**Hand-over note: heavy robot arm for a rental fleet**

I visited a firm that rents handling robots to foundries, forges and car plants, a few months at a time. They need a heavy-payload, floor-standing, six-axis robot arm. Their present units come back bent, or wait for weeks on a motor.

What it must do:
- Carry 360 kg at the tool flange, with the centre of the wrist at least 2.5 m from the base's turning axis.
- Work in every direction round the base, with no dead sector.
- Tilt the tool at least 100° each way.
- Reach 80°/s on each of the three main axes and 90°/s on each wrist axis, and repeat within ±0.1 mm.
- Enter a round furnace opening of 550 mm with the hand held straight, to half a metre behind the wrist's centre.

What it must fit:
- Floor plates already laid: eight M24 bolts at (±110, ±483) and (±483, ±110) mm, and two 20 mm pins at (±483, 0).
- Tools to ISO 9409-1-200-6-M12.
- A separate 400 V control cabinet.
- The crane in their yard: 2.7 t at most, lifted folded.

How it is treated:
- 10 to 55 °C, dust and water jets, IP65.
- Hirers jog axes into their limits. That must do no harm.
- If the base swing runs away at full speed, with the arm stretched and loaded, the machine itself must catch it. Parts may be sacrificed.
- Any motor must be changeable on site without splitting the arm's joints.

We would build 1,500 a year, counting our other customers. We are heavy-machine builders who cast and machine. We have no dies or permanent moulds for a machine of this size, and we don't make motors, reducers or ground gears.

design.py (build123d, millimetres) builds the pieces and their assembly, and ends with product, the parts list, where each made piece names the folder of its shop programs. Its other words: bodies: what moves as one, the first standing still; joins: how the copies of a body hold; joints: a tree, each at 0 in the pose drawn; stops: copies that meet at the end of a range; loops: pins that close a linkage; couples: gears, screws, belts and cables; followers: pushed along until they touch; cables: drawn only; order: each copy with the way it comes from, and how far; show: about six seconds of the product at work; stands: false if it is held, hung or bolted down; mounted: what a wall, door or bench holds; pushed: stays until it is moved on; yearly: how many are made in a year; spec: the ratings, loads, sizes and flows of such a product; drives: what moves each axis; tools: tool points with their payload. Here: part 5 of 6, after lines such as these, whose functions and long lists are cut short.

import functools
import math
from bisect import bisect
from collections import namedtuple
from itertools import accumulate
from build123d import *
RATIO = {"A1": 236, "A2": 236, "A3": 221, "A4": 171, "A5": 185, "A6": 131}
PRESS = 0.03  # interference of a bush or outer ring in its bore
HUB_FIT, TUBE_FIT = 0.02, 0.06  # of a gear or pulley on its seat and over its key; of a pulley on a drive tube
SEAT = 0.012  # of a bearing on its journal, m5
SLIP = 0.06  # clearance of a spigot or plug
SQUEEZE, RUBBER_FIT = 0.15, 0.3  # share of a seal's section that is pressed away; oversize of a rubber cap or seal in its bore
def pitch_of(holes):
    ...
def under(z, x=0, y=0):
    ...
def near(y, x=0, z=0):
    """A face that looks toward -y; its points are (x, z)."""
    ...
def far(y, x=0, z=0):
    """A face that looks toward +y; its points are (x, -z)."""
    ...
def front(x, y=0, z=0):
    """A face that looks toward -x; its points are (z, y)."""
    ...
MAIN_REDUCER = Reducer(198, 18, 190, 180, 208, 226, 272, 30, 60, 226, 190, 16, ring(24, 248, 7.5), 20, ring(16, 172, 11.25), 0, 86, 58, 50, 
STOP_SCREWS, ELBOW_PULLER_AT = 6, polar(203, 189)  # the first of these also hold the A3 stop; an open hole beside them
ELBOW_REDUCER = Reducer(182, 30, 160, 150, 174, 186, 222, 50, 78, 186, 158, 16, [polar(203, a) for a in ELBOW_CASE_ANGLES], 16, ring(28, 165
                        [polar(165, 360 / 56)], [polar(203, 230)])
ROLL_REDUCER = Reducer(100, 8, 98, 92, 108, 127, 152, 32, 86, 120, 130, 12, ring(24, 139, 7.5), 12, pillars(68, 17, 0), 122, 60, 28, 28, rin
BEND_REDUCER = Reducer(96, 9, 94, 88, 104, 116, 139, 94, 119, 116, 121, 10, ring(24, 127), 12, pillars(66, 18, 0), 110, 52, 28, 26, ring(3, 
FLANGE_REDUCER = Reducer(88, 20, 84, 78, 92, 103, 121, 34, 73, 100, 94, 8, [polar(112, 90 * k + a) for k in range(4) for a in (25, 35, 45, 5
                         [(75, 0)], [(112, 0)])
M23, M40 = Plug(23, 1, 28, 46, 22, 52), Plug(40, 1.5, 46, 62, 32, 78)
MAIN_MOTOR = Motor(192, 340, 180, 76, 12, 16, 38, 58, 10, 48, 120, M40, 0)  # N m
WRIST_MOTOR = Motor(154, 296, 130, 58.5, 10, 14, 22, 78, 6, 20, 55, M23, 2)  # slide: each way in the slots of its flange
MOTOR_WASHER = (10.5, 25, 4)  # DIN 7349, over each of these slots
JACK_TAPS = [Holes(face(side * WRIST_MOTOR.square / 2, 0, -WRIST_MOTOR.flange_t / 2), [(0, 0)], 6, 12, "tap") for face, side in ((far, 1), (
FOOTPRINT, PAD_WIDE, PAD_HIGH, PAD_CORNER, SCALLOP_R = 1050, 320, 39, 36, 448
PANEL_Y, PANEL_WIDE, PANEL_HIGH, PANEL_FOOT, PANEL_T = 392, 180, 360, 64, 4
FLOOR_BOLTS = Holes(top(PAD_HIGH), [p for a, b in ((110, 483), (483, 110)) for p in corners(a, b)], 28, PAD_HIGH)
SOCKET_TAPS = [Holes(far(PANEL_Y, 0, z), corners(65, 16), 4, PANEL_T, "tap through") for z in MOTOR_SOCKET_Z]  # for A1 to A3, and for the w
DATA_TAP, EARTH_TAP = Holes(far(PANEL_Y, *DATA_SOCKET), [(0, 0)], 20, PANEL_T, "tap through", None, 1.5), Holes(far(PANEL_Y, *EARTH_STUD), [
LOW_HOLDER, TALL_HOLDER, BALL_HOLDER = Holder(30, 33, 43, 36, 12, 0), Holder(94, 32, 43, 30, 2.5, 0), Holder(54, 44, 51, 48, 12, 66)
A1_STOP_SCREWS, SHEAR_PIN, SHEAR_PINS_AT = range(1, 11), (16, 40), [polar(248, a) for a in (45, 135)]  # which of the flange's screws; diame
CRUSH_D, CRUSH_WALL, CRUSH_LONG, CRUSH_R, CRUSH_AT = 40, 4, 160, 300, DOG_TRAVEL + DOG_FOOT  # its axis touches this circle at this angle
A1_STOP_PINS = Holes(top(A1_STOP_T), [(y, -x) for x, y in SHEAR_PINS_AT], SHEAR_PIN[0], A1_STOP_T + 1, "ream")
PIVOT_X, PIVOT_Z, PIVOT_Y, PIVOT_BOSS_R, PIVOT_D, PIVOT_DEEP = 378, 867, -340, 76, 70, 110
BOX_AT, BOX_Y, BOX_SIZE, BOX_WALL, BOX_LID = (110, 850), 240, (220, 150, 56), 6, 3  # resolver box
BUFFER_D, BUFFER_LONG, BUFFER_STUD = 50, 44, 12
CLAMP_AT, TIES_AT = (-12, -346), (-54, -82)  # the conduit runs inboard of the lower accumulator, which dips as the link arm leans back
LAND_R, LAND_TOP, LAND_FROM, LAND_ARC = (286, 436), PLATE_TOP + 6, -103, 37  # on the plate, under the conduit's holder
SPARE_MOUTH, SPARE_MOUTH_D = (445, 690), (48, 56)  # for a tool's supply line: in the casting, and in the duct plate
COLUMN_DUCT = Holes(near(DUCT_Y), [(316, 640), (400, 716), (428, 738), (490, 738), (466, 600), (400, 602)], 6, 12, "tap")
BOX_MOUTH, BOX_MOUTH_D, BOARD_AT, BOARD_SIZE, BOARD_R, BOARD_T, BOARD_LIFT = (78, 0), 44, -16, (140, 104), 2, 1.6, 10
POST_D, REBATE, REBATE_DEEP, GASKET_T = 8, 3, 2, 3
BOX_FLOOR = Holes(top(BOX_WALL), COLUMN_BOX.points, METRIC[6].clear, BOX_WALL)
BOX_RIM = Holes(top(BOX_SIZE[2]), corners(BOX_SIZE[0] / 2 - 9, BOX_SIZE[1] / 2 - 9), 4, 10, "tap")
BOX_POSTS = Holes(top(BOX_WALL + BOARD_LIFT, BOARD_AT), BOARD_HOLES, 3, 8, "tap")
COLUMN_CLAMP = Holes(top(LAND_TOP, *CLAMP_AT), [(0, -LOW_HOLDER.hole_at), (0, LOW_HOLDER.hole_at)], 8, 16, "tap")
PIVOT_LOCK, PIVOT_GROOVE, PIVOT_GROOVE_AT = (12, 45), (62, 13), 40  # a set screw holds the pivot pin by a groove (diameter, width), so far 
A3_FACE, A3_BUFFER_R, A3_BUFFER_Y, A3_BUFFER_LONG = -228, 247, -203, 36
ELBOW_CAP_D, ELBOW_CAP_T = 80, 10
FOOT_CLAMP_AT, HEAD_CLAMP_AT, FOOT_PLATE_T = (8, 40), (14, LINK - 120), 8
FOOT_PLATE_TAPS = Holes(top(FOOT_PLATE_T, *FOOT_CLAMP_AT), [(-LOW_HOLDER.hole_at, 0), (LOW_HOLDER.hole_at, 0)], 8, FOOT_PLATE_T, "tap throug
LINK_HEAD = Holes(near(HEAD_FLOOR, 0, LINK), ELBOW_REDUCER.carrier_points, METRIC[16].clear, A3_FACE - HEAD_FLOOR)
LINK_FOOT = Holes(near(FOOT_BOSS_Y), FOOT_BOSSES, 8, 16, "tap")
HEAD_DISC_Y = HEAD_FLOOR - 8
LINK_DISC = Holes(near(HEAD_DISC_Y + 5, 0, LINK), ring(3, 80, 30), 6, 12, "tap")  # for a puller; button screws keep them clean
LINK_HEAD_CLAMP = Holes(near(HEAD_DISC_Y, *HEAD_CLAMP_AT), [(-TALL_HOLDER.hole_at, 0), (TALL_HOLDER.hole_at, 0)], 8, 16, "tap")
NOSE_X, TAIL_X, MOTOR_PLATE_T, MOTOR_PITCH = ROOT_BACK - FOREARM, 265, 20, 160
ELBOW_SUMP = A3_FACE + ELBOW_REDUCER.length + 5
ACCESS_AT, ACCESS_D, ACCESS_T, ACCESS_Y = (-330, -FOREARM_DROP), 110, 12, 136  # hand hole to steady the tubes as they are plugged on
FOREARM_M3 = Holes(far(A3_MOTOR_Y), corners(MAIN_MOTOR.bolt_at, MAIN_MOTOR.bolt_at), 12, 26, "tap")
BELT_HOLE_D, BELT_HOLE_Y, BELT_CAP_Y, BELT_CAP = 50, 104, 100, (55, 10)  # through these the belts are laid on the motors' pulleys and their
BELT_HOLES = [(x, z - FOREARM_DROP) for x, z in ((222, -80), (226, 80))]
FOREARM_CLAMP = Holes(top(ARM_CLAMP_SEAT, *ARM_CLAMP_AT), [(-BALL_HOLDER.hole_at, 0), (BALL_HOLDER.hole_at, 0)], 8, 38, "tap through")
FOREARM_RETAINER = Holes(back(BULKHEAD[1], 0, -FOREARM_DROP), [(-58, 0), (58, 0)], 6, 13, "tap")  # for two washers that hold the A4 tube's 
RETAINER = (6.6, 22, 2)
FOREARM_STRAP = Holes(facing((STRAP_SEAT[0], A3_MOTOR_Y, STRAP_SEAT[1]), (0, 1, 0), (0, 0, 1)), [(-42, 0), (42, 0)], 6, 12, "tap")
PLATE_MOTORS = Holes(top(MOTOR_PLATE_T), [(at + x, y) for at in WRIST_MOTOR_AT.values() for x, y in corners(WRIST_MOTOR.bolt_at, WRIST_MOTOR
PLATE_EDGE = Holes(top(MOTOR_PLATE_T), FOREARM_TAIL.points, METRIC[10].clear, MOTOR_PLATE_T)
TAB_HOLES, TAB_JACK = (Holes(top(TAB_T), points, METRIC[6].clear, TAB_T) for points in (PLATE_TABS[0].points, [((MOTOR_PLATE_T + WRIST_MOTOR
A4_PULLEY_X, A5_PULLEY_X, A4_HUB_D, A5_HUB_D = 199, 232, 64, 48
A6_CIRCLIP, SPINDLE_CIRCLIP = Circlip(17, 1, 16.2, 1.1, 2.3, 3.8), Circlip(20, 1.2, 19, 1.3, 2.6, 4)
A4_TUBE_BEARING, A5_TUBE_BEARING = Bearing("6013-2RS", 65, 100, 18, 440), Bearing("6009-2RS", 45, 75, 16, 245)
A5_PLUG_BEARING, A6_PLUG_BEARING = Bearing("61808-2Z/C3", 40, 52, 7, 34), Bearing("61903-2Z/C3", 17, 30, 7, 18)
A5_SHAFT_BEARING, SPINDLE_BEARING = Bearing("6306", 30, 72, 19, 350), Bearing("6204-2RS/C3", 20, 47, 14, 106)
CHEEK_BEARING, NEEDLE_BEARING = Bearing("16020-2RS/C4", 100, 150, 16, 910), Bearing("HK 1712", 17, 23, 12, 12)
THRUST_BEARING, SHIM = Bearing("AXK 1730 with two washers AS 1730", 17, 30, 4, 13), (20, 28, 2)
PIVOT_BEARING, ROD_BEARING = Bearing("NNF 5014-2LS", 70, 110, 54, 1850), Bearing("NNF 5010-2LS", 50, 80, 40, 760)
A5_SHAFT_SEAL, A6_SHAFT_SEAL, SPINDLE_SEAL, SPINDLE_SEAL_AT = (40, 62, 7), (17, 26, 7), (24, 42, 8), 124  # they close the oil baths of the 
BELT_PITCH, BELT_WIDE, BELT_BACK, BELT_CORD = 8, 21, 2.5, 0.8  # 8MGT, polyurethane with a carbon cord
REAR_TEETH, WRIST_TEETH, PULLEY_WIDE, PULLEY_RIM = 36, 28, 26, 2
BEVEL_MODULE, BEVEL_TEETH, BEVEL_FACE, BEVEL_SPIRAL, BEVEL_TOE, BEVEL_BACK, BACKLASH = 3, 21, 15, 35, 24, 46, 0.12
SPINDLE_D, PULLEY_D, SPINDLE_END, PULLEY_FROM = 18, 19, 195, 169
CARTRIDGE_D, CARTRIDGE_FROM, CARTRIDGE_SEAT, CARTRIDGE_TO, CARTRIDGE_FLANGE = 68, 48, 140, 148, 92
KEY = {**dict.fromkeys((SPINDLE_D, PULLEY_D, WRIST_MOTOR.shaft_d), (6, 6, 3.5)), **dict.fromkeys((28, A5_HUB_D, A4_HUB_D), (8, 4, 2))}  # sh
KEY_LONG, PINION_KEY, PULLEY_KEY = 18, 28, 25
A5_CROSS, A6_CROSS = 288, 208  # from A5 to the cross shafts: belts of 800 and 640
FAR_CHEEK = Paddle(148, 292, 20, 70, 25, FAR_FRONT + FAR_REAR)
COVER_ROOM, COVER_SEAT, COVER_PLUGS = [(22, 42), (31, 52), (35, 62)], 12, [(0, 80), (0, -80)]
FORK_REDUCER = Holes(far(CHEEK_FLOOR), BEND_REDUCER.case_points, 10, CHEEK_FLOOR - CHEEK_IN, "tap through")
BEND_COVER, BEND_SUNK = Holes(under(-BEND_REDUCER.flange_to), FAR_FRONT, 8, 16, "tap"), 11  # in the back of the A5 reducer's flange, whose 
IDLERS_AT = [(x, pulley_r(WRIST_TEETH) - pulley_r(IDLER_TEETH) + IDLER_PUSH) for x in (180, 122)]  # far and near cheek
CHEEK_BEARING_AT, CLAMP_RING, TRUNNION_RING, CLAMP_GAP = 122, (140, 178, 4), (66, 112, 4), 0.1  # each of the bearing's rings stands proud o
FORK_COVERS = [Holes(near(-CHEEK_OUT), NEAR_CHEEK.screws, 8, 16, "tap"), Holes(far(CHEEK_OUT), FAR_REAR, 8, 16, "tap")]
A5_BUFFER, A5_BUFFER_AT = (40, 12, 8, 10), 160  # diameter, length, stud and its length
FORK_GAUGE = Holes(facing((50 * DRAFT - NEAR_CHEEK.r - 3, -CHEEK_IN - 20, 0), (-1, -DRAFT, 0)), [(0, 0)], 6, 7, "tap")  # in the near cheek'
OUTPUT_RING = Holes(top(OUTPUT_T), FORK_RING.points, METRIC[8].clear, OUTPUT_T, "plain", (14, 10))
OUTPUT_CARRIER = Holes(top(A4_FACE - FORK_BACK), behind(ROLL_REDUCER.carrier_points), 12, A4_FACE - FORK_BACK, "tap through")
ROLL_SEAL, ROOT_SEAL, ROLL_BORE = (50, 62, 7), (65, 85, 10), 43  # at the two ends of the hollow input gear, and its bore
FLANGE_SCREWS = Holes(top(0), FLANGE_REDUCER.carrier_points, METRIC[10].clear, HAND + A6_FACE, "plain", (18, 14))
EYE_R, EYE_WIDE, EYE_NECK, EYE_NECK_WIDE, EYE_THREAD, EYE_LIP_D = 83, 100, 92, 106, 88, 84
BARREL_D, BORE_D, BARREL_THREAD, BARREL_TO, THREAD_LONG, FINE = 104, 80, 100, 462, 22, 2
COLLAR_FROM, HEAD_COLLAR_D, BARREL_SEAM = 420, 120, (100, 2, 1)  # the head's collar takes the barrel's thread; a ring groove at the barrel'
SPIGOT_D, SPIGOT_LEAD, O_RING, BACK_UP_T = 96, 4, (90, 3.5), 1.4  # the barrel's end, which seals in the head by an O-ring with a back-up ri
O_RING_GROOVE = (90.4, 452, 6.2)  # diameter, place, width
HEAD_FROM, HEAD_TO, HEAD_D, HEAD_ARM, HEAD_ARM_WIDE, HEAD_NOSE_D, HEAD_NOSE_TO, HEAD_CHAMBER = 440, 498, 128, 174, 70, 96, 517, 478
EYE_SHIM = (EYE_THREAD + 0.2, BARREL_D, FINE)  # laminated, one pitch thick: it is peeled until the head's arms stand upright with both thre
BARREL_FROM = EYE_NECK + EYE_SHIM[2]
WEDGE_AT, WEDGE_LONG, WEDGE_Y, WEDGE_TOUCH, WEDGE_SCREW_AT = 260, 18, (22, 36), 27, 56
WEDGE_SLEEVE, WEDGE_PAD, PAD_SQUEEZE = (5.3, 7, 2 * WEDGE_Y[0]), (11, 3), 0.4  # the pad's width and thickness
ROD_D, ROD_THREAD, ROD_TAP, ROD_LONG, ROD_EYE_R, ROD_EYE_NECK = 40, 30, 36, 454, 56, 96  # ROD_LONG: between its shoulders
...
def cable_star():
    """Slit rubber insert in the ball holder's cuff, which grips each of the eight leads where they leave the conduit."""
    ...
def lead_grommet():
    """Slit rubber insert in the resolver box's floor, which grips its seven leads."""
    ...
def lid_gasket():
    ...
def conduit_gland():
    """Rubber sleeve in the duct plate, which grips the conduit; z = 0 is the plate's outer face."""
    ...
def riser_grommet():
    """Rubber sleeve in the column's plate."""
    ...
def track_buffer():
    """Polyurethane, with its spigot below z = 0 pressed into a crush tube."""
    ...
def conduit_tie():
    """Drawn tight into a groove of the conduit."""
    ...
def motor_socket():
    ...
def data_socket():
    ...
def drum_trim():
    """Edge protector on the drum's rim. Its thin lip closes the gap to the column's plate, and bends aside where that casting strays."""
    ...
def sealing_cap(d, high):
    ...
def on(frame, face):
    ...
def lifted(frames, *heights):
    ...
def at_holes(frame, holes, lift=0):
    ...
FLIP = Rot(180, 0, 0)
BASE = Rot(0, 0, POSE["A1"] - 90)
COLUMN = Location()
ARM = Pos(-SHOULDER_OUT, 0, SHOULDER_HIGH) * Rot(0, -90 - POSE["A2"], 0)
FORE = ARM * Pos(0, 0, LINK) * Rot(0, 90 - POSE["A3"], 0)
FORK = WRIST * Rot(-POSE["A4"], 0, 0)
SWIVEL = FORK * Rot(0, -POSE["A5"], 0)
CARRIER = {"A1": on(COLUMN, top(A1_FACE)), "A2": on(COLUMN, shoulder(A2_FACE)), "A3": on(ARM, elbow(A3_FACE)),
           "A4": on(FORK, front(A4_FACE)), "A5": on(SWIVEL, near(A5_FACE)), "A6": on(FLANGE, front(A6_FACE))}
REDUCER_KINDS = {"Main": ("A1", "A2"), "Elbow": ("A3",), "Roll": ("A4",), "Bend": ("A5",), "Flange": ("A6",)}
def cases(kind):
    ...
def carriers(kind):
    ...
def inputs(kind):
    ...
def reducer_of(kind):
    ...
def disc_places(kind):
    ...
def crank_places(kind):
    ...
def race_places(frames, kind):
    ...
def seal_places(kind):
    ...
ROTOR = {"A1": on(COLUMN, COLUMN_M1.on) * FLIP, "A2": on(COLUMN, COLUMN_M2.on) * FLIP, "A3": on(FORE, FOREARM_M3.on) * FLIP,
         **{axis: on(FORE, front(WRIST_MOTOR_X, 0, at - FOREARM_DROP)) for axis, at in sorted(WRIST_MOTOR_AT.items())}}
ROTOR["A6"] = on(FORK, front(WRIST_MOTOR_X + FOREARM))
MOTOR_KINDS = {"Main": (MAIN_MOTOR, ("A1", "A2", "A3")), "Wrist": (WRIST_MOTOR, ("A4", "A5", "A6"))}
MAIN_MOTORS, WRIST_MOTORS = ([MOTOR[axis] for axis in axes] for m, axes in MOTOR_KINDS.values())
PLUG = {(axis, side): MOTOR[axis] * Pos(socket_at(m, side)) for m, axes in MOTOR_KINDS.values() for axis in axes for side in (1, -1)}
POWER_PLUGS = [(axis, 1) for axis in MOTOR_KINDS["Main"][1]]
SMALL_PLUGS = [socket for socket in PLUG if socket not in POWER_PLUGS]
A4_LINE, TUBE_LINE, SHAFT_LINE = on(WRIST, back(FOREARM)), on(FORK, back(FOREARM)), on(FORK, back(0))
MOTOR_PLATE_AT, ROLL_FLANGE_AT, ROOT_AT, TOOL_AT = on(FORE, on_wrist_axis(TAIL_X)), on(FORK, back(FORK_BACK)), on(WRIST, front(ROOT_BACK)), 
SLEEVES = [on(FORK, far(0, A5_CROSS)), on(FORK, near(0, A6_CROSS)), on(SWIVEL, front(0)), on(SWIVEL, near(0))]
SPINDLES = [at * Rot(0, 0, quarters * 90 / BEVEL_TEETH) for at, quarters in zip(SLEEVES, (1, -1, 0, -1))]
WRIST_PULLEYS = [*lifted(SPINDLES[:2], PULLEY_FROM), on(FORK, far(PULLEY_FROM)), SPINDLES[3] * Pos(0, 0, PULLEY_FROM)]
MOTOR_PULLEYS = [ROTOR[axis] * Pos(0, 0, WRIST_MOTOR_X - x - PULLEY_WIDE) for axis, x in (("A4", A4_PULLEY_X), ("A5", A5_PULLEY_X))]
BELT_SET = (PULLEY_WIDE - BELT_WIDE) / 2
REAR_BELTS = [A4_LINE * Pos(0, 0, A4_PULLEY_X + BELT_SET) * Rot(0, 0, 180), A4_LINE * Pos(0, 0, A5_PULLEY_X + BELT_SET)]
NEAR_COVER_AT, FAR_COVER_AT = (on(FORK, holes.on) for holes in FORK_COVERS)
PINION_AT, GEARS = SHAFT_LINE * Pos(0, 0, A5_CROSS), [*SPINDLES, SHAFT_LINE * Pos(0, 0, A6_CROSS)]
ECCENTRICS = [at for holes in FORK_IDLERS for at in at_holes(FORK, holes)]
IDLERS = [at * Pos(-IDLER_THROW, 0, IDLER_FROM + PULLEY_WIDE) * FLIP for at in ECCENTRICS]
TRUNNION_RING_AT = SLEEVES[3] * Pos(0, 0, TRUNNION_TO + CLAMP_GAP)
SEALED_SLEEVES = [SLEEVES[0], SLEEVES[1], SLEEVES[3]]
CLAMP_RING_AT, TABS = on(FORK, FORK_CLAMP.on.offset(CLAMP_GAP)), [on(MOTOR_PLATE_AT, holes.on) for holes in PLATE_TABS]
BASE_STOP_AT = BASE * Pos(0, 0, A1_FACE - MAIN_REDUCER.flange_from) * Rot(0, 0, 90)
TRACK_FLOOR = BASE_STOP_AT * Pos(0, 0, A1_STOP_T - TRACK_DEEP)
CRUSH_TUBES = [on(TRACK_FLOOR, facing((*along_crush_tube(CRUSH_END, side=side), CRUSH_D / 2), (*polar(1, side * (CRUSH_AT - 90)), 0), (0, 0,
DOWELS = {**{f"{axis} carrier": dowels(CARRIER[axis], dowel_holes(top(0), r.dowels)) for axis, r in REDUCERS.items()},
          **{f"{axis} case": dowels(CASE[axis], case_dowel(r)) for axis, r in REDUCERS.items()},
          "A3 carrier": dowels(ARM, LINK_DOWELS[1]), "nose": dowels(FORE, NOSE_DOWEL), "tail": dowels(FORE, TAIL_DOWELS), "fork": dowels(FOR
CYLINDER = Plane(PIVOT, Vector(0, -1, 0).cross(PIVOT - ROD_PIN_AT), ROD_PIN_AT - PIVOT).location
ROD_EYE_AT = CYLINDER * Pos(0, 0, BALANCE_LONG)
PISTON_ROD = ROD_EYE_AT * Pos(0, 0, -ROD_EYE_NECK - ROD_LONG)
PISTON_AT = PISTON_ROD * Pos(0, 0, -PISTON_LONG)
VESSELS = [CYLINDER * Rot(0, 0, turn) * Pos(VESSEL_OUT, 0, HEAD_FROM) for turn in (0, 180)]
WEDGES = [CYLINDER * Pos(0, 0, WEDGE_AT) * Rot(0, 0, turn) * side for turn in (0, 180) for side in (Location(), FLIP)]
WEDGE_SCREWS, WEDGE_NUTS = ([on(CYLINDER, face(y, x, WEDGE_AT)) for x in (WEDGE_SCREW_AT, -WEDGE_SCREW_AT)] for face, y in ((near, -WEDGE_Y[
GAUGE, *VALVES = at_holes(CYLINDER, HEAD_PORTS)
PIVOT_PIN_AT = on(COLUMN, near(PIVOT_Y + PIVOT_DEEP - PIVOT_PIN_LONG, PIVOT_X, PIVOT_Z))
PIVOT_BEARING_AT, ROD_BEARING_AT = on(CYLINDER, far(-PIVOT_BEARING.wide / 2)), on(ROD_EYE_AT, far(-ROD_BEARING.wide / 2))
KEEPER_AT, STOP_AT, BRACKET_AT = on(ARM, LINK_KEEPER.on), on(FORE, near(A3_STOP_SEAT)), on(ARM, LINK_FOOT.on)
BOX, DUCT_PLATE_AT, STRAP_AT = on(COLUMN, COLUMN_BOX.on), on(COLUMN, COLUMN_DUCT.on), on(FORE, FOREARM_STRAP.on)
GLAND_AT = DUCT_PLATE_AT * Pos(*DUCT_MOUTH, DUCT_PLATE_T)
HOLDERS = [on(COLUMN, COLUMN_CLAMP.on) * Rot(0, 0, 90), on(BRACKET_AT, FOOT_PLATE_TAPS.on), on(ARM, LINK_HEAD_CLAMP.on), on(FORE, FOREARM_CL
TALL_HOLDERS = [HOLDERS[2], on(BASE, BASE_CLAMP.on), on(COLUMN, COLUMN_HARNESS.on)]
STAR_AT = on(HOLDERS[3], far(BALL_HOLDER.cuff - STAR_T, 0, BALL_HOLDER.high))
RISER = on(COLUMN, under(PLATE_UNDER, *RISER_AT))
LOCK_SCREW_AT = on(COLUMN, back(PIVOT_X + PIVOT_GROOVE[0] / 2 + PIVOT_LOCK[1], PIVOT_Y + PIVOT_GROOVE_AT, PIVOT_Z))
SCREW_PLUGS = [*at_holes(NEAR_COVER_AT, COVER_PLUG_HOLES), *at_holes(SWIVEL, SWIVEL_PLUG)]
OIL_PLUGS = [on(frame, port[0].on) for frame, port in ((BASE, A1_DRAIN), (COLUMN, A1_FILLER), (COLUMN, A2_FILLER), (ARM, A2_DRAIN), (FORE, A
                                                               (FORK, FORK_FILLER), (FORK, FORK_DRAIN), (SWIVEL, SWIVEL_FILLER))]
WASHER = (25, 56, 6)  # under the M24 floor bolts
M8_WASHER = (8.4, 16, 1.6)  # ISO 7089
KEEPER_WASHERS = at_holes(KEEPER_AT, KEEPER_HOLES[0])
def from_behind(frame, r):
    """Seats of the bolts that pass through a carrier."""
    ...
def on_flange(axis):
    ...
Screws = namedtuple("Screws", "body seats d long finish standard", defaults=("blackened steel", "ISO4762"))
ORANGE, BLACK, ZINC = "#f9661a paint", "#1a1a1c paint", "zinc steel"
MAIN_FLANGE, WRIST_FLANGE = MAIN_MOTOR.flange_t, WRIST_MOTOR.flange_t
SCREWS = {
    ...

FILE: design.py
    "Duct screw": Screws("column", at_holes(COLUMN, COLUMN_DUCT, DUCT_PLATE_T), 6, 12, ZINC),
    "Box screw": Screws("column", at_holes(BOX, BOX_FLOOR), 6, 16),
    "Board screw": Screws("column", at_holes(BOX, BOX_POSTS, BOARD_T), 3, 8, ZINC),
    "Lid screw": Screws("column", at_holes(BOX, BOX_RIM, BOX_LID), 4, 10, ZINC),
    "Column holder screw": Screws("column", at_holes(COLUMN, COLUMN_CLAMP, HOLDER_FOOT), 8, 20),
    "A2 case screw": Screws("link arm", on_flange("A2"), 16, 60, ORANGE),
    "A3 carrier screw": Screws("link arm", at_holes(ARM, LINK_HEAD), 16, 65, ORANGE),
    "Disc screw": Screws("link arm", at_holes(ARM, LINK_DISC), 6, 10, ORANGE, "ISO7380"),
    "Keeper screw": Screws("link arm", lifted(KEEPER_WASHERS, M8_WASHER[2]), 8, 25),
    "Rod pin screw": Screws("link arm", at_holes(KEEPER_AT, KEEPER_HOLES[1]), 6, 20),
    "Bracket screw": Screws("link arm", at_holes(ARM, LINK_FOOT, FOOT_PLATE_T), 8, 20, ZINC),
    "Foot holder screw": Screws("link arm", at_holes(BRACKET_AT, FOOT_PLATE_TAPS, HOLDER_FOOT), 8, 16),
    "Head holder screw": Screws("link arm", at_holes(ARM, LINK_HEAD_CLAMP, HOLDER_FOOT), 8, 20),
    "A3 case screw": Screws("forearm", on_flange("A3")[STOP_SCREWS:], 16, 60, ORANGE),
    "Stop screw": Screws("forearm", at_holes(STOP_AT, A3_STOP_HOLES), 16, 70, ORANGE),
    "A3 motor screw": Screws("forearm", at_holes(FORE, FOREARM_M3, MAIN_FLANGE), 12, 35),
    "Motor plate screw": Screws("forearm", at_holes(MOTOR_PLATE_AT, PLATE_EDGE), 10, 40, ORANGE),
    "Wrist motor screw": Screws("forearm", at_holes(MOTOR_PLATE_AT, PLATE_MOTORS, WRIST_FLANGE + MOTOR_WASHER[2]), 10, 35),
    "Tab screw": Screws("forearm", [at for tab in TABS for at in at_holes(tab, TAB_HOLES)], 6, 20),
    "Jack screw": Screws("forearm", [at for tab in TABS for at in at_holes(tab, TAB_JACK)], 6, 25),
    "Arm holder screw": Screws("forearm", at_holes(FORE, FOREARM_CLAMP, HOLDER_FOOT), 8, 20),
    "Strap screw": Screws("forearm", at_holes(FORE, FOREARM_STRAP, STRAP_T), 6, 12, ZINC),
    "Retainer screw": Screws("forearm", at_holes(FORE, FOREARM_RETAINER, RETAINER[2]), 6, 12, ZINC, "ISO7380"),
    "Wrist screw": Screws("forearm", on_flange("A4"), 12, 140),
    "A4 carrier screw": Screws("fork", from_behind(CARRIER["A4"], ROLL_REDUCER), 12, 140),
    "Roll flange screw": Screws("fork", at_holes(ROLL_FLANGE_AT, OUTPUT_RING, -OUTPUT_RING.seat[1]), 8, 35, ORANGE),
    "A5 case screw": Screws("fork", at_holes(FORK, FORK_REDUCER, BEND_REDUCER.flange_to - BEND_REDUCER.flange_from - BEND_SUNK), 10, 35),
    "Clamp ring screw": Screws("fork", at_holes(CLAMP_RING_AT, CLAMP_RING_HOLES), 5, 16),
    "A5 cartridge screw": Screws("fork", at_holes(SLEEVES[0], CARTRIDGE_HOLES), 6, 20),
    "A6 cartridge screw": Screws("fork", at_holes(SLEEVES[1], CARTRIDGE_HOLES), 6, 20),
    "A5 idler screw": Screws("fork", lifted(ECCENTRICS[:1], IDLER_FROM + PULLEY_WIDE - IDLER_SUNK), 8, 60),
    "A6 idler screw": Screws("fork", lifted(ECCENTRICS[1:], IDLER_FROM + PULLEY_WIDE - IDLER_SUNK), 8, 60),
    "Near cover screw": Screws("fork", at_holes(FORK, FORK_COVERS[0], COVER_SEAT), 8, 25, ORANGE),
    "Far cover screw": Screws("fork", at_holes(FORK, FORK_COVERS[1]._replace(points=FAR_CHEEK.screws), COVER_SEAT), 8, 25, ORANGE),
    "A5 carrier screw": Screws("swivel", from_behind(CARRIER["A5"], BEND_REDUCER), 12, 130),
    "Swivel cartridge screw": Screws("swivel", at_holes(SLEEVES[2], CARTRIDGE_HOLES), 6, 20),
    "Trunnion screw": Screws("swivel", at_holes(SLEEVES[3], TRUNNION_HOLES, -TRUNNION_HOLES.seat[1]), 6, 30),
    "Trunnion ring screw": Screws("swivel", at_holes(TRUNNION_RING_AT, TRUNNION_RING_HOLES), 5, 12),
    "A6 case screw": Screws("swivel", on_flange("A6"), 8, 55, ORANGE),
    "Flange screw": Screws("flange", at_holes(TOOL_AT, FLANGE_SCREWS, -FLANGE_SCREWS.seat[1]), 10, 40),
    "Wedge screw": Screws("cylinder", WEDGE_SCREWS, 5, 80, ZINC),
}


def screws(name):
    s = SCREWS[name]
    return [at * (cap_screw if s.standard == "ISO4762" else button_screw)(s.d, s.long) for at in s.seats]


def shaft_key(frame, d, z, long):
    return frame * Pos(0, 0, z) * key(d, long)


def copies_of(piece, places):
    return [at * piece for at in places]


if __name__ == "__main__":
    assembly = Compound(children=[
        BASE * make_base_frame(),  # Base frame-1
        BASE * make_drum_guard(),  # Drum guard-1
        BASE * drum_trim(),  # Drum trim-1
        BASE * make_trough_liner(),  # Trough liner-1
        BASE * make_connector_panel(),  # Connector panel-1
        on(BASE, SOCKET_TAPS[0].on) * motor_socket(),  # Motor socket-1
        on(BASE, SOCKET_TAPS[1].on) * motor_socket(),  # Wrist socket-1
        on(BASE, DATA_TAP.on) * data_socket(),  # Data socket-1
        BASE_STOP_AT * make_base_stop(),  # Base stop-1
        TRACK_FLOOR * make_trailing_dog(),  # Trailing dog-1
        *copies_of(make_crush_tube(), CRUSH_TUBES),  # Crush tube
        *copies_of(track_buffer(), lifted(CRUSH_TUBES, CRUSH_LONG)),  # Track buffer
        *copies_of(dowel_pin(SHEAR_PIN[0] + SEAT, SHEAR_PIN[1]), at_holes(BASE_STOP_AT, A1_STOP_PINS, -SHEAR_PIN[1])),  # Shear pin
        *copies_of(hoop(*WASHER), at_holes(BASE, FLOOR_BOLTS)),  # Floor washer
        *copies_of(hex_bolt(24, PAD_HIGH + WASHER[2]), at_holes(BASE, FLOOR_BOLTS, WASHER[2])),  # Floor bolt
        on(BASE, EARTH_TAP.on) * Pos(0, 0, -PANEL_T - NUT_HIGH) * nut(),  # Earth nut-1
        *copies_of(screw_plug(16), SCREW_PLUGS),  # Screw plug
        *copies_of(taper_plug(), OIL_PLUGS),  # Oil plug

        COLUMN * make_rotating_column(),  # Rotating column-1
        DUCT_PLATE_AT * make_duct_plate(),  # Duct plate-1
        GLAND_AT * conduit_gland(),  # Conduit gland-1
        DUCT_PLATE_AT * Pos(*SPARE_MOUTH, DUCT_PLATE_T) * sealing_cap(SPARE_MOUTH_D[1], DUCT_PLATE_T),  # Blind grommet-1
        RISER * riser_grommet(),  # Riser grommet-1
        *copies_of(conduit_tie(), [on(COLUMN, front(x, CLAMP_AT[1], LAND_TOP + LOW_HOLDER.high)) for x in TIES_AT]),  # Conduit tie
        BOX * make_resolver_box(),  # Resolver box-1
        BOX * Pos(*BOX_MOUTH) * lead_grommet(),  # Lead grommet-1
        on(BOX, BOX_POSTS.on) * make_resolver_board(),  # Resolver board-1
        on(BOX, BOX_RIM.on) * Pos(0, 0, -REBATE_DEEP) * lid_gasket(),  # Lid gasket-1
        on(BOX, BOX_RIM.on) * make_resolver_lid(),  # Resolver lid-1
        *copies_of(buffer(BUFFER_D, BUFFER_LONG), [on(COLUMN, holes.on) for holes in COLUMN_STOPS]),  # Shoulder buffer
        *copies_of(conduit_holder(LOW_HOLDER), HOLDERS[:2]),  # Conduit holder

        ARM * make_link_arm(),  # Link arm-1
        BRACKET_AT * make_conduit_bracket(),  # Conduit bracket-1

        *copies_of(conduit_holder(TALL_HOLDER), TALL_HOLDERS),  # Tall holder
        on(ARM, elbow(HEAD_DISC_Y + 5)) * sealing_cap(ELBOW_CAP_D, ELBOW_CAP_T),  # Elbow cap-1

        FORE * make_forearm(),  # Forearm-1
        STOP_AT * make_elbow_stop(),  # Elbow stop-1
        *copies_of(buffer(BUFFER_D, A3_BUFFER_LONG), [on(STOP_AT, end) for end in A3_STOP_ENDS]),  # Elbow buffer
        on(FORE, far(ELBOW_SUMP)) * lip_seal(55, 72, 10),  # Elbow input seal-1
        on(FORE, far(ACCESS_Y, *ACCESS_AT)) * sealing_cap(ACCESS_D, ACCESS_T),  # Access cap-1
        *copies_of(sealing_cap(*BELT_CAP), [on(FORE, far(BELT_CAP_Y, *at)) for at in BELT_HOLES]),  # Belt cap
        HOLDERS[3] * conduit_holder(BALL_HOLDER),  # Ball holder-1
        STAR_AT * cable_star(),  # Cable star-1
        STRAP_AT * make_cable_strap(),  # Cable strap-1
        MOTOR_PLATE_AT * make_motor_plate(),  # Motor plate-1
        *copies_of(make_tension_tab(), TABS),  # Tension tab
        *copies_of(hoop(*MOTOR_WASHER), at_holes(MOTOR_PLATE_AT, PLATE_MOTORS, WRIST_FLANGE)),  # Motor washer
        A4_LINE * make_a4_drive_tube(),  # A4 drive tube-1
        TUBE_LINE * make_a5_drive_tube(),  # A5 drive tube-1
        TUBE_LINE * make_a6_drive_tube(),  # A6 drive tube-1
        A4_LINE * Pos(0, 0, A4_PULLEY_X) * pulley(REAR_TEETH, A4_HUB_D),  # A4 tube pulley-1
        TUBE_LINE * Pos(0, 0, A5_PULLEY_X) * pulley(REAR_TEETH, A5_HUB_D),  # A5 tube pulley-1
        A4_LINE * Pos(0, 0, A4_PULLEY_X + PULLEY_WIDE / 2) * key(A4_HUB_D),  # A4 tube key-1
        TUBE_LINE * Pos(0, 0, A5_PULLEY_X + PULLEY_WIDE / 2) * key(A5_HUB_D),  # A5 tube key-1
        A4_LINE * Pos(0, 0, A4_BEARING_X) * bearing_ring(A4_TUBE_BEARING, True),  # A4 tube bearing inner-1
        A4_LINE * Pos(0, 0, A4_BEARING_X) * bearing_ring(A4_TUBE_BEARING, False),  # A4 tube bearing outer-1
        *copies_of(hoop(*RETAINER), at_holes(FORE, FOREARM_RETAINER)),  # Retaining washer
        TUBE_LINE * Pos(0, 0, A5_BEARING_X) * bearing_ring(A5_TUBE_BEARING, True),  # A5 tube bearing inner-1
        TUBE_LINE * Pos(0, 0, A5_BEARING_X) * bearing_ring(A5_TUBE_BEARING, False),  # A5 tube bearing outer-1
        *copies_of(pulley(REAR_TEETH, WRIST_MOTOR.shaft_d, HUB_FIT), MOTOR_PULLEYS),  # Motor pulley
        *copies_of(belt(REAR_TEETH, MOTOR_PITCH), REAR_BELTS),  # Motor belt

        ROOT_AT * make_wrist_root(),  # Wrist root-1
        on(ROOT_AT, under(ROOT_FLOOR)) * lip_seal(*ROOT_SEAL),  # Roll input seal-1
        on(ROLL_FLANGE_AT, OUTPUT_CARRIER.on) * Pos(0, 0, -3) * FLIP * lip_seal(*ROLL_SEAL),  # Roll inner seal-1
        ROLL_FLANGE_AT * Pos(0, 0, -4) * lip_seal(*A5_SHAFT_SEAL),  # A5 shaft seal-1
        *copies_of(spring_dowel(), [at for places in DOWELS.values() for at in places]),  # Dowel pin
        ROLL_FLANGE_AT * make_roll_flange(),  # Roll flange-1
        FORK * make_wrist_fork(),  # Wrist fork-1
        *copies_of(buffer(*A5_BUFFER), [on(FORK, holes.on) for holes in FORK_STOPS]),  # Wrist buffer
        on(FORK, FORK_GAUGE.on) * gauge_cartridge(),  # Gauge cartridge-1
        NEAR_COVER_AT * make_near_cover(),  # Near cover-1
        FAR_COVER_AT * make_far_cover(),  # Far cover-1
        SWIVEL * make_swivel_housing(),  # Swivel housing-1
        TOOL_AT * make_tool_flange(),  # Tool flange-1
        SHAFT_LINE * make_a5_input_shaft(),  # A5 input shaft-1
        SHAFT_LINE * make_a6_input_shaft(),  # A6 input shaft-1
        shaft_key(SHAFT_LINE, *A5_KEY),  # A5 pinion key-1
        SHAFT_LINE * Pos(0, 0, A5_SHAFT_END) * circlip(A6_CIRCLIP),  # A6 shaft circlip-1
        SHAFT_LINE * Pos(0, 0, A5_PLUG_BEARING_X) * bearing_ring(A5_PLUG_BEARING, True),  # A5 plug bearing inner-1
        SHAFT_LINE * Pos(0, 0, A5_PLUG_BEARING_X) * bearing_ring(A5_PLUG_BEARING, False),  # A5 plug bearing outer-1
        SHAFT_LINE * Pos(0, 0, A6_PLUG_BEARING_X) * bearing_ring(A6_PLUG_BEARING, True),  # A6 plug bearing inner-1
        SHAFT_LINE * Pos(0, 0, A6_PLUG_BEARING_X) * bearing_ring(A6_PLUG_BEARING, False),  # A6 plug bearing outer-1
        SHAFT_LINE * Pos(0, 0, A6_SEAL_X) * lip_seal(*A6_SHAFT_SEAL),  # A6 shaft seal-1
        PINION_AT * mitre_gear(28, PINION_LONG, 1),  # A5 pinion-1
        SHAFT_LINE * Pos(0, 0, A5_PINION_BACK) * bearing_ring(A5_SHAFT_BEARING, True),  # A5 shaft bearing inner-1
        SHAFT_LINE * Pos(0, 0, A5_PINION_BACK) * bearing_ring(A5_SHAFT_BEARING, False),  # A5 shaft bearing outer-1
        *copies_of(needle_bush(), lifted([SHAFT_LINE], A5_NOSE, A6_TIP)),  # Needle bush
        SHAFT_LINE * Pos(0, 0, A6_PINION_BACK) * hoop(THRUST_BEARING.bore + SLIP, THRUST_BEARING.outside, THRUST_BEARING.wide),  # Thrust bearing-1
        *copies_of(make_bearing_cartridge(), SLEEVES[:3]),  # Bearing cartridge
        SLEEVES[3] * make_trunnion(),  # Trunnion-1
        SLEEVES[3] * Pos(0, 0, CHEEK_BEARING_AT) * bearing_ring(CHEEK_BEARING, True),  # Cheek bearing inner-1
        SLEEVES[3] * Pos(0, 0, CHEEK_BEARING_AT) * bearing_ring(CHEEK_BEARING, False),  # Cheek bearing outer-1
        TRUNNION_RING_AT * make_trunnion_ring(),  # Trunnion ring-1
        CLAMP_RING_AT * make_bearing_clamp_ring(),  # Bearing clamp ring-1
        *copies_of(make_spindle(), SPINDLES),  # Spindle
        *copies_of(circlip(SPINDLE_CIRCLIP), lifted(SPINDLES, CARTRIDGE_TO)),  # Spindle circlip
        *copies_of(bearing_ring(SPINDLE_BEARING, True), lifted(SLEEVES, *SPINDLE_BEARINGS)),  # Spindle bearing inner
        *copies_of(bearing_ring(SPINDLE_BEARING, False), lifted(SLEEVES, *SPINDLE_BEARINGS)),  # Spindle bearing outer
        *copies_of(lip_seal(*SPINDLE_SEAL), lifted(SEALED_SLEEVES, SPINDLE_SEAL_AT)),  # Spindle seal
        *copies_of(key(SPINDLE_D), lifted(GEARS, GEAR_KEY_AT)),  # Spindle key
        *copies_of(pulley_key(), SPINDLES),  # Pulley key
        *copies_of(mitre_gear(SPINDLE_D, BEVEL_BACK, -1), GEARS[:3]),  # Mitre gear
        *copies_of(mitre_gear(SPINDLE_D, BEVEL_BACK, 1), GEARS[3:]),  # Mitre pinion
        *copies_of(hoop(SHIM[0] + SLIP, *SHIM[1:]), lifted(SPINDLES, BEVEL_BACK)),  # Shim ring
        *copies_of(idler_eccentric(), ECCENTRICS),  # Idler eccentric
        *copies_of(idler_wheel(), IDLERS),  # Idler wheel
        *copies_of(pulley(WRIST_TEETH, PULLEY_D), WRIST_PULLEYS),  # Wrist pulley
        on(FORK, far(PULLEY_FROM + BELT_SET)) * belt(WRIST_TEETH, A5_CROSS, IDLERS_AT[0]),  # A5 belt-1
        on(FORK, near(-PULLEY_FROM - BELT_SET)) * belt(WRIST_TEETH, A6_CROSS, IDLERS_AT[1]),  # A6 belt-1

        CYLINDER * make_cylinder_eye(),  # Cylinder eye-1
        CYLINDER * Pos(0, 0, EYE_NECK) * hoop(*EYE_SHIM),  # Eye shim-1
        on(CYLINDER, EYE_NIPPLE.on) * cone_nipple(),  # Eye nipple-1
        CYLINDER * make_cylinder_barrel(),  # Cylinder barrel-1
        CYLINDER * make_cylinder_head(),  # Cylinder head-1
        CYLINDER * bellows(),  # Bellows-1
        CYLINDER * Pos(0, 0, HEAD_TO + 3) * hose_clip(HEAD_NOSE_D / 2 + 3),  # Bellows clip-1
        CYLINDER * Pos(0, 0, BELLOWS_TO - 10) * hose_clip(COLLAR_R),  # Collar clip-1
        CYLINDER * Pos(0, 0, O_RING_GROOVE[1] + BACK_UP_T + O_RING[1] / 2) * o_ring(*O_RING),  # Barrel seal-1
        CYLINDER * Pos(0, 0, O_RING_GROOVE[1]) * hoop(O_RING_GROOVE[0], SPIGOT_D, BACK_UP_T),  # Back-up ring-1
        CYLINDER * Pos(0, 0, ROD_SEAL_AT + 1) * hoop(ROD_D - SQUEEZE * (ROD_SEAL[0] - ROD_D), ROD_SEAL[0] + 2 * RUBBER_FIT, ROD_SEAL[1]),  # Rod seal-1
        CYLINDER * Pos(0, 0, BUSH_AT) * hoop(BUSH_BORE, GUIDE_BUSH[0] + PRESS, GUIDE_BUSH[1]),  # Guide bush-1
        CYLINDER * Pos(0, 0, HEAD_NOSE_TO) * FLIP * lip_seal(ROD_D, *WIPER),  # Rod wiper-1
        *copies_of(make_vessel_wedge(), WEDGES),  # Vessel wedge
        *copies_of(wedge_pad(), [on(at, PAD_SEAT) for at in WEDGES]),  # Wedge pad
        *copies_of(hoop(*WEDGE_SLEEVE), lifted(WEDGE_SCREWS, -WEDGE_Y[1] - WEDGE_Y[0])),  # Wedge sleeve
        *copies_of(lock_nut(), WEDGE_NUTS),  # Wedge nut
        *copies_of(accumulator(), VESSELS),  # Accumulator
        GAUGE * gauge_case(),  # Gauge-1
        GAUGE * Pos(0, 0, GAUGE_TO - 4) * gauge_dial(),  # Gauge dial-1
        *copies_of(fitting(19, 17, 42), [VALVES[0], on(CYLINDER, HEAD_ENDS[0].on)]),  # Test coupling
        VALVES[1] * fitting(32, 24, 58),  # Filling valve-1
        on(CYLINDER, HEAD_ENDS[1].on) * screw_plug(12),  # Gallery plug-1
        on(CYLINDER, EYE_VENT.on) * fitting(17, 18, 36),  # Breather-1
        PIVOT_PIN_AT * fitting(17, 10, 22),  # Grease nipple-1
        PISTON_AT * make_piston(),  # Piston-1
        PISTON_AT * Pos(0, 0, PISTON_SEAL_AT) * hoop(PISTON_GROOVE_D, BORE_D + SQUEEZE * (BORE_D - PISTON_GROOVE_D), PISTON_SEAL_WIDE),  # Piston seal-1
        *copies_of(hoop(*GUIDE_RING), lifted([PISTON_AT], *GUIDE_RINGS_AT)),  # Guide ring
        PISTON_ROD * make_piston_rod(),  # Piston rod-1
        ROD_EYE_AT * make_rod_eye(),  # Rod eye-1
        PIVOT_PIN_AT * make_pivot_pin(),  # Pivot pin-1
        LOCK_SCREW_AT * set_screw(*PIVOT_LOCK),  # Pivot lock screw-1
        on(COLUMN, near(PIVOT_Y, PIVOT_X, PIVOT_Z)) * make_pivot_spacer(),  # Pivot spacer-1
        PIVOT_BEARING_AT * bearing_ring(PIVOT_BEARING, True),  # Pivot bearing inner-1
        PIVOT_BEARING_AT * bearing_ring(PIVOT_BEARING, False),  # Pivot bearing outer-1
        KEEPER_AT * make_rod_pin(),  # Rod pin-1
        KEEPER_AT * make_pin_keeper(),  # Pin keeper-1
        *copies_of(hoop(*M8_WASHER), KEEPER_WASHERS),  # Keeper washer
        ROD_BEARING_AT * bearing_ring(ROD_BEARING, True),  # Rod bearing inner-1
        ROD_BEARING_AT * bearing_ring(ROD_BEARING, False),  # Rod bearing outer-1

        *copies_of(reducer_case(MAIN_REDUCER), cases("Main")),  # Main reducer case
        *copies_of(reducer_carrier(MAIN_REDUCER), carriers("Main")),  # Main reducer carrier
        *copies_of(cycloid_disc(MAIN_REDUCER), disc_places("Main")),  # Main reducer disc
        *copies_of(crank(MAIN_REDUCER), crank_places("Main")),  # Main reducer crank
        *copies_of(bearing_ring(main_bearing(MAIN_REDUCER), True), race_places(carriers, "Main")),  # Main reducer inner race
        *copies_of(bearing_ring(main_bearing(MAIN_REDUCER), False), race_places(cases, "Main")),  # Main reducer outer race
        *copies_of(output_seal(MAIN_REDUCER), seal_places("Main")),  # Main reducer seal
        *copies_of(input_gear(MAIN_REDUCER), inputs("Main")),  # Main reducer input gear
        *copies_of(reducer_case(ELBOW_REDUCER), cases("Elbow")),  # Elbow reducer case
        *copies_of(reducer_carrier(ELBOW_REDUCER), carriers("Elbow")),  # Elbow reducer carrier
        *copies_of(cycloid_disc(ELBOW_REDUCER), disc_places("Elbow")),  # Elbow reducer disc
        *copies_of(crank(ELBOW_REDUCER), crank_places("Elbow")),  # Elbow reducer crank
        *copies_of(bearing_ring(main_bearing(ELBOW_REDUCER), True), race_places(carriers, "Elbow")),  # Elbow reducer inner race
        *copies_of(bearing_ring(main_bearing(ELBOW_REDUCER), False), race_places(cases, "Elbow")),  # Elbow reducer outer race
        *copies_of(output_seal(ELBOW_REDUCER), seal_places("Elbow")),  # Elbow reducer seal
        *copies_of(input_gear(ELBOW_REDUCER), inputs("Elbow")),  # Elbow reducer input gear
        *copies_of(reducer_case(ROLL_REDUCER), cases("Roll")),  # Roll reducer case
        *copies_of(reducer_carrier(ROLL_REDUCER), carriers("Roll")),  # Roll reducer carrier
        *copies_of(cycloid_disc(ROLL_REDUCER), disc_places("Roll")),  # Roll reducer disc
        *copies_of(crank(ROLL_REDUCER), crank_places("Roll")),  # Roll reducer crank
        *copies_of(bearing_ring(main_bearing(ROLL_REDUCER), True), race_places(carriers, "Roll")),  # Roll reducer inner race
        *copies_of(bearing_ring(main_bearing(ROLL_REDUCER), False), race_places(cases, "Roll")),  # Roll reducer outer race
        *copies_of(output_seal(ROLL_REDUCER), seal_places("Roll")),  # Roll reducer seal
        *copies_of(input_gear(ROLL_REDUCER), inputs("Roll")),  # Roll reducer input gear
        *copies_of(reducer_case(BEND_REDUCER), cases("Bend")),  # Bend reducer case
        *copies_of(reducer_carrier(BEND_REDUCER), carriers("Bend")),  # Bend reducer carrier
        *copies_of(cycloid_disc(BEND_REDUCER), disc_places("Bend")),  # Bend reducer disc
        *copies_of(crank(BEND_REDUCER), crank_places("Bend")),  # Bend reducer crank
        *copies_of(bearing_ring(main_bearing(BEND_REDUCER), True), race_places(carriers, "Bend")),  # Bend reducer inner race
        *copies_of(bearing_ring(main_bearing(BEND_REDUCER), False), race_places(cases, "Bend")),  # Bend reducer outer race
        *copies_of(output_seal(BEND_REDUCER), seal_places("Bend")),  # Bend reducer seal
        *copies_of(input_gear(BEND_REDUCER), inputs("Bend")),  # Bend reducer input gear
        *copies_of(reducer_case(FLANGE_REDUCER), cases("Flange")),  # Flange reducer case
        *copies_of(reducer_carrier(FLANGE_REDUCER), carriers("Flange")),  # Flange reducer carrier
        *copies_of(cycloid_disc(FLANGE_REDUCER), disc_places("Flange")),  # Flange reducer disc
        *copies_of(crank(FLANGE_REDUCER), crank_places("Flange")),  # Flange reducer crank
        *copies_of(bearing_ring(main_bearing(FLANGE_REDUCER), True), race_places(carriers, "Flange")),  # Flange reducer inner race
        *copies_of(bearing_ring(main_bearing(FLANGE_REDUCER), False), race_places(cases, "Flange")),  # Flange reducer outer race
        *copies_of(output_seal(FLANGE_REDUCER), seal_places("Flange")),  # Flange reducer seal
        *copies_of(input_gear(FLANGE_REDUCER), inputs("Flange")),  # Flange reducer input gear
        *copies_of(motor_housing(MAIN_MOTOR), MAIN_MOTORS),  # Main motor housing
        *copies_of(motor_stator(MAIN_MOTOR), MAIN_MOTORS),  # Main motor stator
        *copies_of(motor_rotor(MAIN_MOTOR), [ROTOR[axis] for axis in MOTOR_KINDS["Main"][1]]),  # Main motor rotor
        *copies_of(motor_bearing(MAIN_MOTOR), lifted(MAIN_MOTORS, -24, motor_inside(MAIN_MOTOR).stator - 16)),  # Main motor bearing
        *copies_of(motor_brake(MAIN_MOTOR), lifted(MAIN_MOTORS, motor_inside(MAIN_MOTOR).brake)),  # Main motor brake
        *copies_of(motor_resolver(MAIN_MOTOR), lifted(MAIN_MOTORS, motor_inside(MAIN_MOTOR).resolver)),  # Main motor resolver
        *copies_of(motor_housing(WRIST_MOTOR), WRIST_MOTORS),  # Wrist motor housing
        *copies_of(motor_stator(WRIST_MOTOR), WRIST_MOTORS),  # Wrist motor stator
        *copies_of(motor_rotor(WRIST_MOTOR), [ROTOR[axis] for axis in MOTOR_KINDS["Wrist"][1]]),  # Wrist motor rotor
        *copies_of(motor_bearing(WRIST_MOTOR), lifted(WRIST_MOTORS, -24, motor_inside(WRIST_MOTOR).stator - 16)),  # Wrist motor bearing
        *copies_of(motor_brake(WRIST_MOTOR), lifted(WRIST_MOTORS, motor_inside(WRIST_MOTOR).brake)),  # Wrist motor brake
        *copies_of(motor_resolver(WRIST_MOTOR), lifted(WRIST_MOTORS, motor_inside(WRIST_MOTOR).resolver)),  # Wrist motor resolver
        *copies_of(motor_plug(M23), [PLUG[socket] for socket in SMALL_PLUGS]),  # Motor plug
        *copies_of(motor_plug(M40), [PLUG[socket] for socket in POWER_PLUGS]),  # Power plug

        *screws("Panel screw"),  # Panel screw
        *screws("Socket screw"),  # Socket screw
        *screws("Earth screw"),  # Earth screw
        *screws("Drum screw"),  # Drum screw
        *screws("A1 case screw"),  # A1 case screw
        *screws("Base stop screw"),  # Base stop screw
        *screws("Crush tube screw"),  # Crush tube screw
        *screws("Base holder screw"),  # Base holder screw
        *screws("Harness holder screw"),  # Harness holder screw
        *screws("A1 carrier screw"),  # A1 carrier screw
        *screws("A1 motor screw"),  # A1 motor screw
        *screws("A2 carrier screw"),  # A2 carrier screw

        *screws("A2 motor screw"),  # A2 motor screw
        *screws("Duct screw"),  # Duct screw
        *screws("Box screw"),  # Box screw
        *screws("Board screw"),  # Board screw
        *screws("Lid screw"),  # Lid screw
        *screws("Column holder screw"),  # Column holder screw
        *screws("A2 case screw"),  # A2 case screw
        *screws("A3 carrier screw"),  # A3 carrier screw
        *screws("Disc screw"),  # Disc screw
        *screws("Keeper screw"),  # Keeper screw
        *screws("Rod pin screw"),  # Rod pin screw
        *screws("Bracket screw"),  # Bracket screw
        *screws("Foot holder screw"),  # Foot holder screw
        *screws("Head holder screw"),  # Head holder screw
        *screws("A3 case screw"),  # A3 case screw
        *screws("Stop screw"),  # Stop screw
        *screws("A3 motor screw"),  # A3 motor screw
        *screws("Motor plate screw"),  # Motor plate screw
        *screws("Wrist motor screw"),  # Wrist motor screw
        *screws("Tab screw"),  # Tab screw
        *screws("Jack screw"),  # Jack screw
        *screws("Arm holder screw"),  # Arm holder screw
        *screws("Strap screw"),  # Strap screw
        *screws("Retainer screw"),  # Retainer screw
        *screws("Wrist screw"),  # Wrist screw
        *screws("A4 carrier screw"),  # A4 carrier screw
        *screws("Roll flange screw"),  # Roll flange screw
        *screws("A5 case screw"),  # A5 case screw
        *screws("Clamp ring screw"),  # Clamp ring screw
        *screws("A5 cartridge screw"),  # A5 cartridge screw
        *screws("A6 cartridge screw"),  # A6 cartridge screw
        *screws("A5 idler screw"),  # A5 idler screw
        *screws("A6 idler screw"),  # A6 idler screw
        *screws("Near cover screw"),  # Near cover screw
        *screws("Far cover screw"),  # Far cover screw
        *screws("A5 carrier screw"),  # A5 carrier screw
        *screws("Swivel cartridge screw"),  # Swivel cartridge screw
        *screws("Trunnion screw"),  # Trunnion screw
        *screws("Trunnion ring screw"),  # Trunnion ring screw
        *screws("A6 case screw"),  # A6 case screw
        *screws("Flange screw"),  # Flange screw
        *screws("Wedge screw"),  # Wedge screw
    ])


# ================================================================ Product

def point(frame, x=0, y=0, z=0):
    return [round(v, 3) for v in (frame * Pos(x, y, z)).position]


def way(frame, x=0, y=0, z=1):
    return [round(v, 6) for v in (frame * Pos(x, y, z)).position - frame.position]


def one(*names):
    return [f"{name}-1" for name in names]


def some(name, *numbers):
    return [f"{name}-{k}" for k in numbers]


def each(name, count, group=0):
    """The first so many copies of a piece, or the next lot of as many."""
    return some(name, *range(group * count + 1, (group + 1) * count + 1))


def rings(name, k=1):
    return [f"{name} inner-{k}", f"{name} outer-{k}"]


def reducer_parts(axis, *parts):
    kind = next(kind for kind, axes in REDUCER_KINDS.items() if axis in axes)
    return [copy for part in parts or REDUCER_PARTS for copy in each(f"{kind} reducer {part}", REDUCER_PARTS[part], REDUCER_KINDS[kind].index(axis))]


def motor_parts(axis, *parts):
    kind, axes = next((kind, axes) for kind, (m, axes) in MOTOR_KINDS.items() if axis in axes)
    return [copy for part in parts or MOTOR_PARTS for copy in each(f"{kind} motor {part}", MOTOR_PARTS[part], axes.index(axis))]


def motor_plugs(axis):
    return [f"{name}-{k + 1}" for name, sockets in (("Power plug", POWER_PLUGS), ("Motor plug", SMALL_PLUGS)) for k, socket in enumerate(sockets) if socket[0] == axis]


def dowel_pins(*names):
    owners = [name for name, places in DOWELS.items() for at in places]
    return [f"Dowel pin-{k + 1}" for k, name in enumerate(owners) if name in names]


def motor_frame(*axes):
    return [copy for axis in axes for copy in (*motor_parts(axis, "housing", "stator", "bearing", "brake", "resolver"), *motor_plugs(axis))]


def case_side(axis):
    return reducer_parts(axis, "case", "outer race", "seal") + dowel_pins(f"{axis} case")


def carrier_side(axis):
    return reducer_parts(axis, "carrier", "disc", "crank", "inner race") + dowel_pins(f"{axis} carrier")


def spindle_set(k):
    return [f"Spindle-{k}", GEAR_COPIES[k - 1], f"Spindle circlip-{k}", f"Shim ring-{k}", f"Spindle key-{k}", f"Pulley key-{k}", *each("Spindle bearing inner", 2, k - 1)]


GEAR_COPIES = [*each("Mitre gear", 3), *each("Mitre pinion", 2)]  # left-handed and right-handed: on the four spindles, and on the A6 shaft
REDUCER_PARTS = {"case": 1, "carrier": 1, "disc": 2, "crank": 3, "inner race": 2, "outer race": 2, "seal": 1, "input gear": 1}
REDUCER_RATED, REDUCER_PEAK = {"Main": 9000, "Elbow": 7000, "Roll": 2800, "Bend": 2800, "Flange": 1600}, 2.5  # N m, and its multiple when starting
MOTOR_PARTS = {"housing": 1, "stator": 1, "rotor": 1, "bearing": 2, "brake": 1, "resolver": 1}

# ---- Pieces. The A356 castings are solution treated and aged before they are machined, which no step says
IRON, CAST_ALLOY, ALLOY, SHAFT_STEEL, C45, PLATE, SHEET = "ductile iron", "aluminium A356", "aluminium 6061-T6", "alloy steel 42CrMo4", "steel C45", "mild steel S235", "steel DC01"
STRUCTURAL, BRIGHT, BLACKENED = "structural steel S355", "steel", "blackened steel"


def thread(male, d, pitch, start, end):
    return {"male": male, "d": d, "pitch": pitch, "from": [round(v, 3) for v in start], "to": [round(v, 3) for v in end]}


def on_axis(male, d, pitch, start, end):
    return [thread(male, d, pitch, (0, 0, start), (0, 0, end))]


def tapped(*sets):
    return [thread(False, holes.d, pitch_of(holes), at.position, (at * Pos(0, 0, -holes.depth)).position) for holes in sets for at in spots(holes.on, holes.points)]


def made(name, material, finish, threads=None):
    return {name: {"folder": name.lower().replace(" ", "_"), "material": material, "finish": finish, **({"threads": threads} if threads else {})}}


def bought(name, sold_as, material, finish, grams, threads=None, **more):
    return {name: {"bought": sold_as, "material": material, "finish": finish, "grams": grams, **({"threads": threads} if threads else {}), **more}}


def bearing(name, b, kind="ball bearing"):
    return {**bought(f"{name} inner", f"{kind} {b.name}", "steel", BRIGHT, round(0.3 * b.grams)), **bought(f"{name} outer", f"{kind} {b.name}", "steel", BRIGHT, round(0.7 * b.grams))}


def reducer(kind, finish, kilos, more=""):
    """kilos: of one copy of each part."""
    r, sold_as = reducer_of(kind), f"cycloidal reducer {REDUCER_RATED[kind]} N m, {RATIO[REDUCER_KINDS[kind][0]]}:1, with main and input bearings{more}"
    looks = {"case": finish, "carrier": finish, "seal": "black rubber"}
    threads = {"carrier": None if r.through else tapped(carrier_holes(r)), "case": tapped(BEND_COVER) if r is BEND_REDUCER else None}
    return {name: piece for part, kg in zip(REDUCER_PARTS, kilos) for name, piece in bought(
        f"{kind} reducer {part}", sold_as, "rubber FKM" if part == "seal" else "steel", looks.get(part, BRIGHT), round(1000 * kg),
        threads.get(part)).items()}


def motor(kind, kilowatts, kilos):
    m = MOTOR_KINDS[kind][0]
    sold_as = f"AC servomotor 400 V {kilowatts} kW, {m.rated} N m at standstill, with shaft seal, 24 V holding brake and resolver of ratio 0.5 for 6 V, 50 mA at 8 kHz"
    sockets = [thread(True, *plug_of(m, side)[:2], socket_at(m, side), socket_at(m, side) + Vector(0, 0, 9)) for side in (1, -1)]
    looks = {"housing": ("aluminium", "#232427 paint"), "stator": ("steel", "copper")}
    return {name: piece for part, kg in zip(MOTOR_PARTS, kilos) for name, piece in bought(
        f"{kind} motor {part}", sold_as, *looks.get(part, ("steel", BRIGHT)), round(1000 * kg), sockets + (tapped(*JACK_TAPS) if m.slide else []) if part == "housing" else None).items()}


def stud(d, pitch, long):
    return on_axis(True, d, pitch, 0, -long)


def flat_key(name, d, long=KEY_LONG):
    return bought(name, f"parallel key {'DIN 6885 A' if KEY[d][0] == KEY[d][1] else 'of low form'} {KEY[d][0]} x {KEY[d][1]} x {long}", "steel", BRIGHT, round(0.0075 * KEY[d][0] * KEY[d][1] * long))


def retaining_ring(name, clip, grams):
    return bought(name, f"circlip DIN 471 {clip.shaft} x {clip.thick}", "spring steel", BLACKENED, grams, flexible=True)


def spiral_mitre(name, hand, d, grams):
    return bought(name, f"spiral mitre gear m{BEVEL_MODULE} z{BEVEL_TEETH}, {BEVEL_SPIRAL} degrees {hand} hand, face {BEVEL_FACE}, bore {d} with keyway, case-hardened and ground", "steel", BRIGHT, grams)


def shaft_seal(name, sizes, grams):
    return bought(name, "shaft seal DIN 3760 A {} x {} x {}".format(*sizes), "rubber FKM", "black rubber", grams)


def belt_pulley(name, teeth, d, grams):
    return bought(name, f"toothed pulley 8MGT, {teeth} teeth, for {BELT_WIDE} wide, with one rim, bore {d} with keyway", "steel", BRIGHT, grams)


def toothed_belt(name, long):
    return bought(name, f"toothed belt 8MGT-{long}-{BELT_WIDE}, polyurethane with a carbon cord", "TPU", "black rubber", round(0.1 * long))


EYE_SOCKET, HEAD_SOCKET = (EYE_THREAD, FINE, EYE_NECK, EYE_NECK + THREAD_LONG), (BARREL_THREAD, FINE, COLLAR_FROM, COLLAR_FROM + THREAD_LONG)
PIECES = {
    **made("Base frame", IRON, ORANGE), **made("Rotating column", IRON, ORANGE), **made("Link arm", IRON, ORANGE),
    **made("Forearm", CAST_ALLOY, ORANGE), **made("Wrist fork", CAST_ALLOY, ORANGE), **made("Swivel housing", CAST_ALLOY, ORANGE),
    **made("Near cover", CAST_ALLOY, ORANGE), **made("Far cover", CAST_ALLOY, ORANGE),
    **made("Wrist root", ALLOY, ORANGE), **made("Roll flange", C45, ORANGE), **made("Tool flange", SHAFT_STEEL, BLACKENED), **made("Motor plate", ALLOY, ORANGE),
    **made("A4 drive tube", SHAFT_STEEL, BRIGHT), **made("A5 drive tube", SHAFT_STEEL, BRIGHT), **made("A6 drive tube", SHAFT_STEEL, BRIGHT),
    **made("A5 input shaft", SHAFT_STEEL, BRIGHT), **made("A6 input shaft", SHAFT_STEEL, BRIGHT), **made("Spindle", SHAFT_STEEL, BRIGHT),
    **made("Bearing cartridge", C45, BRIGHT), **made("Trunnion", SHAFT_STEEL, BRIGHT),
    **made("Cylinder eye", STRUCTURAL, BLACK, on_axis(True, *EYE_SOCKET)),
    **made("Cylinder barrel", STRUCTURAL, BLACK, on_axis(False, EYE_THREAD, FINE, BARREL_FROM, EYE_NECK + THREAD_LONG) + on_axis(True, *HEAD_SOCKET)),
    **made("Cylinder head", STRUCTURAL, BLACK, on_axis(False, *HEAD_SOCKET)),
    **made("Piston", C45, BRIGHT, tapped(PISTON_TAP)),
    **made("Piston rod", SHAFT_STEEL, "chrome", on_axis(True, ROD_THREAD, FINE, 0, -ROD_TAP) + on_axis(True, ROD_THREAD, FINE, ROD_LONG, ROD_LONG + ROD_TAP)),
    **made("Rod eye", STRUCTURAL, BLACK, tapped(ROD_EYE_TAP)),
    **made("Pivot pin", SHAFT_STEEL, BLACKENED), **made("Pivot spacer", C45, BLACKENED), **made("Rod pin", SHAFT_STEEL, BRIGHT), **made("Pin keeper", PLATE, BLACK),
    **made("Drum guard", SHEET, BLACK), **made("Trough liner", SHEET, BLACK), **made("Connector panel", PLATE, BLACK), **made("Duct plate", PLATE, BLACK),
    **made("Conduit bracket", PLATE, BLACK), **made("Cable strap", SHEET, ZINC), **made("Elbow stop", STRUCTURAL, ORANGE),
    **made("Resolver box", ALLOY, BLACK), **made("Resolver lid", "aluminium 5052-H32", BLACK), **made("Resolver board", "FR4", "green plastic"),
    **made("Base stop", STRUCTURAL, BLACKENED), **made("Trailing dog", STRUCTURAL, BLACKENED), **made("Vessel wedge", ALLOY, BLACK),
    **made("Crush tube", STRUCTURAL, BLACKENED), **made("Bearing clamp ring", PLATE, BLACKENED), **made("Tension tab", PLATE, BLACK), **made("Trunnion ring", PLATE, BLACKENED),

    # masses of the bought units are estimates from their sizes
    **reducer("Main", ORANGE, (50, 92, 24, 3.5, 1.8, 4.6, 0.2, 3.1)), **reducer("Elbow", ORANGE, (24, 60, 11.5, 2.2, 1.1, 2.8, 0.14, 3.5)),
    **reducer("Roll", ORANGE, (20, 13.5, 4, 0.55, 0.36, 0.9, 0.07, 3.8)), **reducer("Bend", BRIGHT, (11, 12.3, 3.5, 0.5, 0.33, 0.85, 0.07, 1.95), ", sealed at the input and greased for life"),
    **reducer("Flange", ORANGE, (7.3, 10, 1.2, 0.24, 0.18, 0.48, 0.05, 0.57)),
    **motor("Main", 8.2, (11, 15.5, 9.5, 0.35, 3.4, 0.8)), **motor("Wrist", 4.5, (6, 8, 4.7, 0.25, 1.9, 0.5)),
    **bought("Motor plug", "M23 servo plug, keyed", "zinc", "nickel", 110, on_axis(False, *M23[:2], 0, 11)),
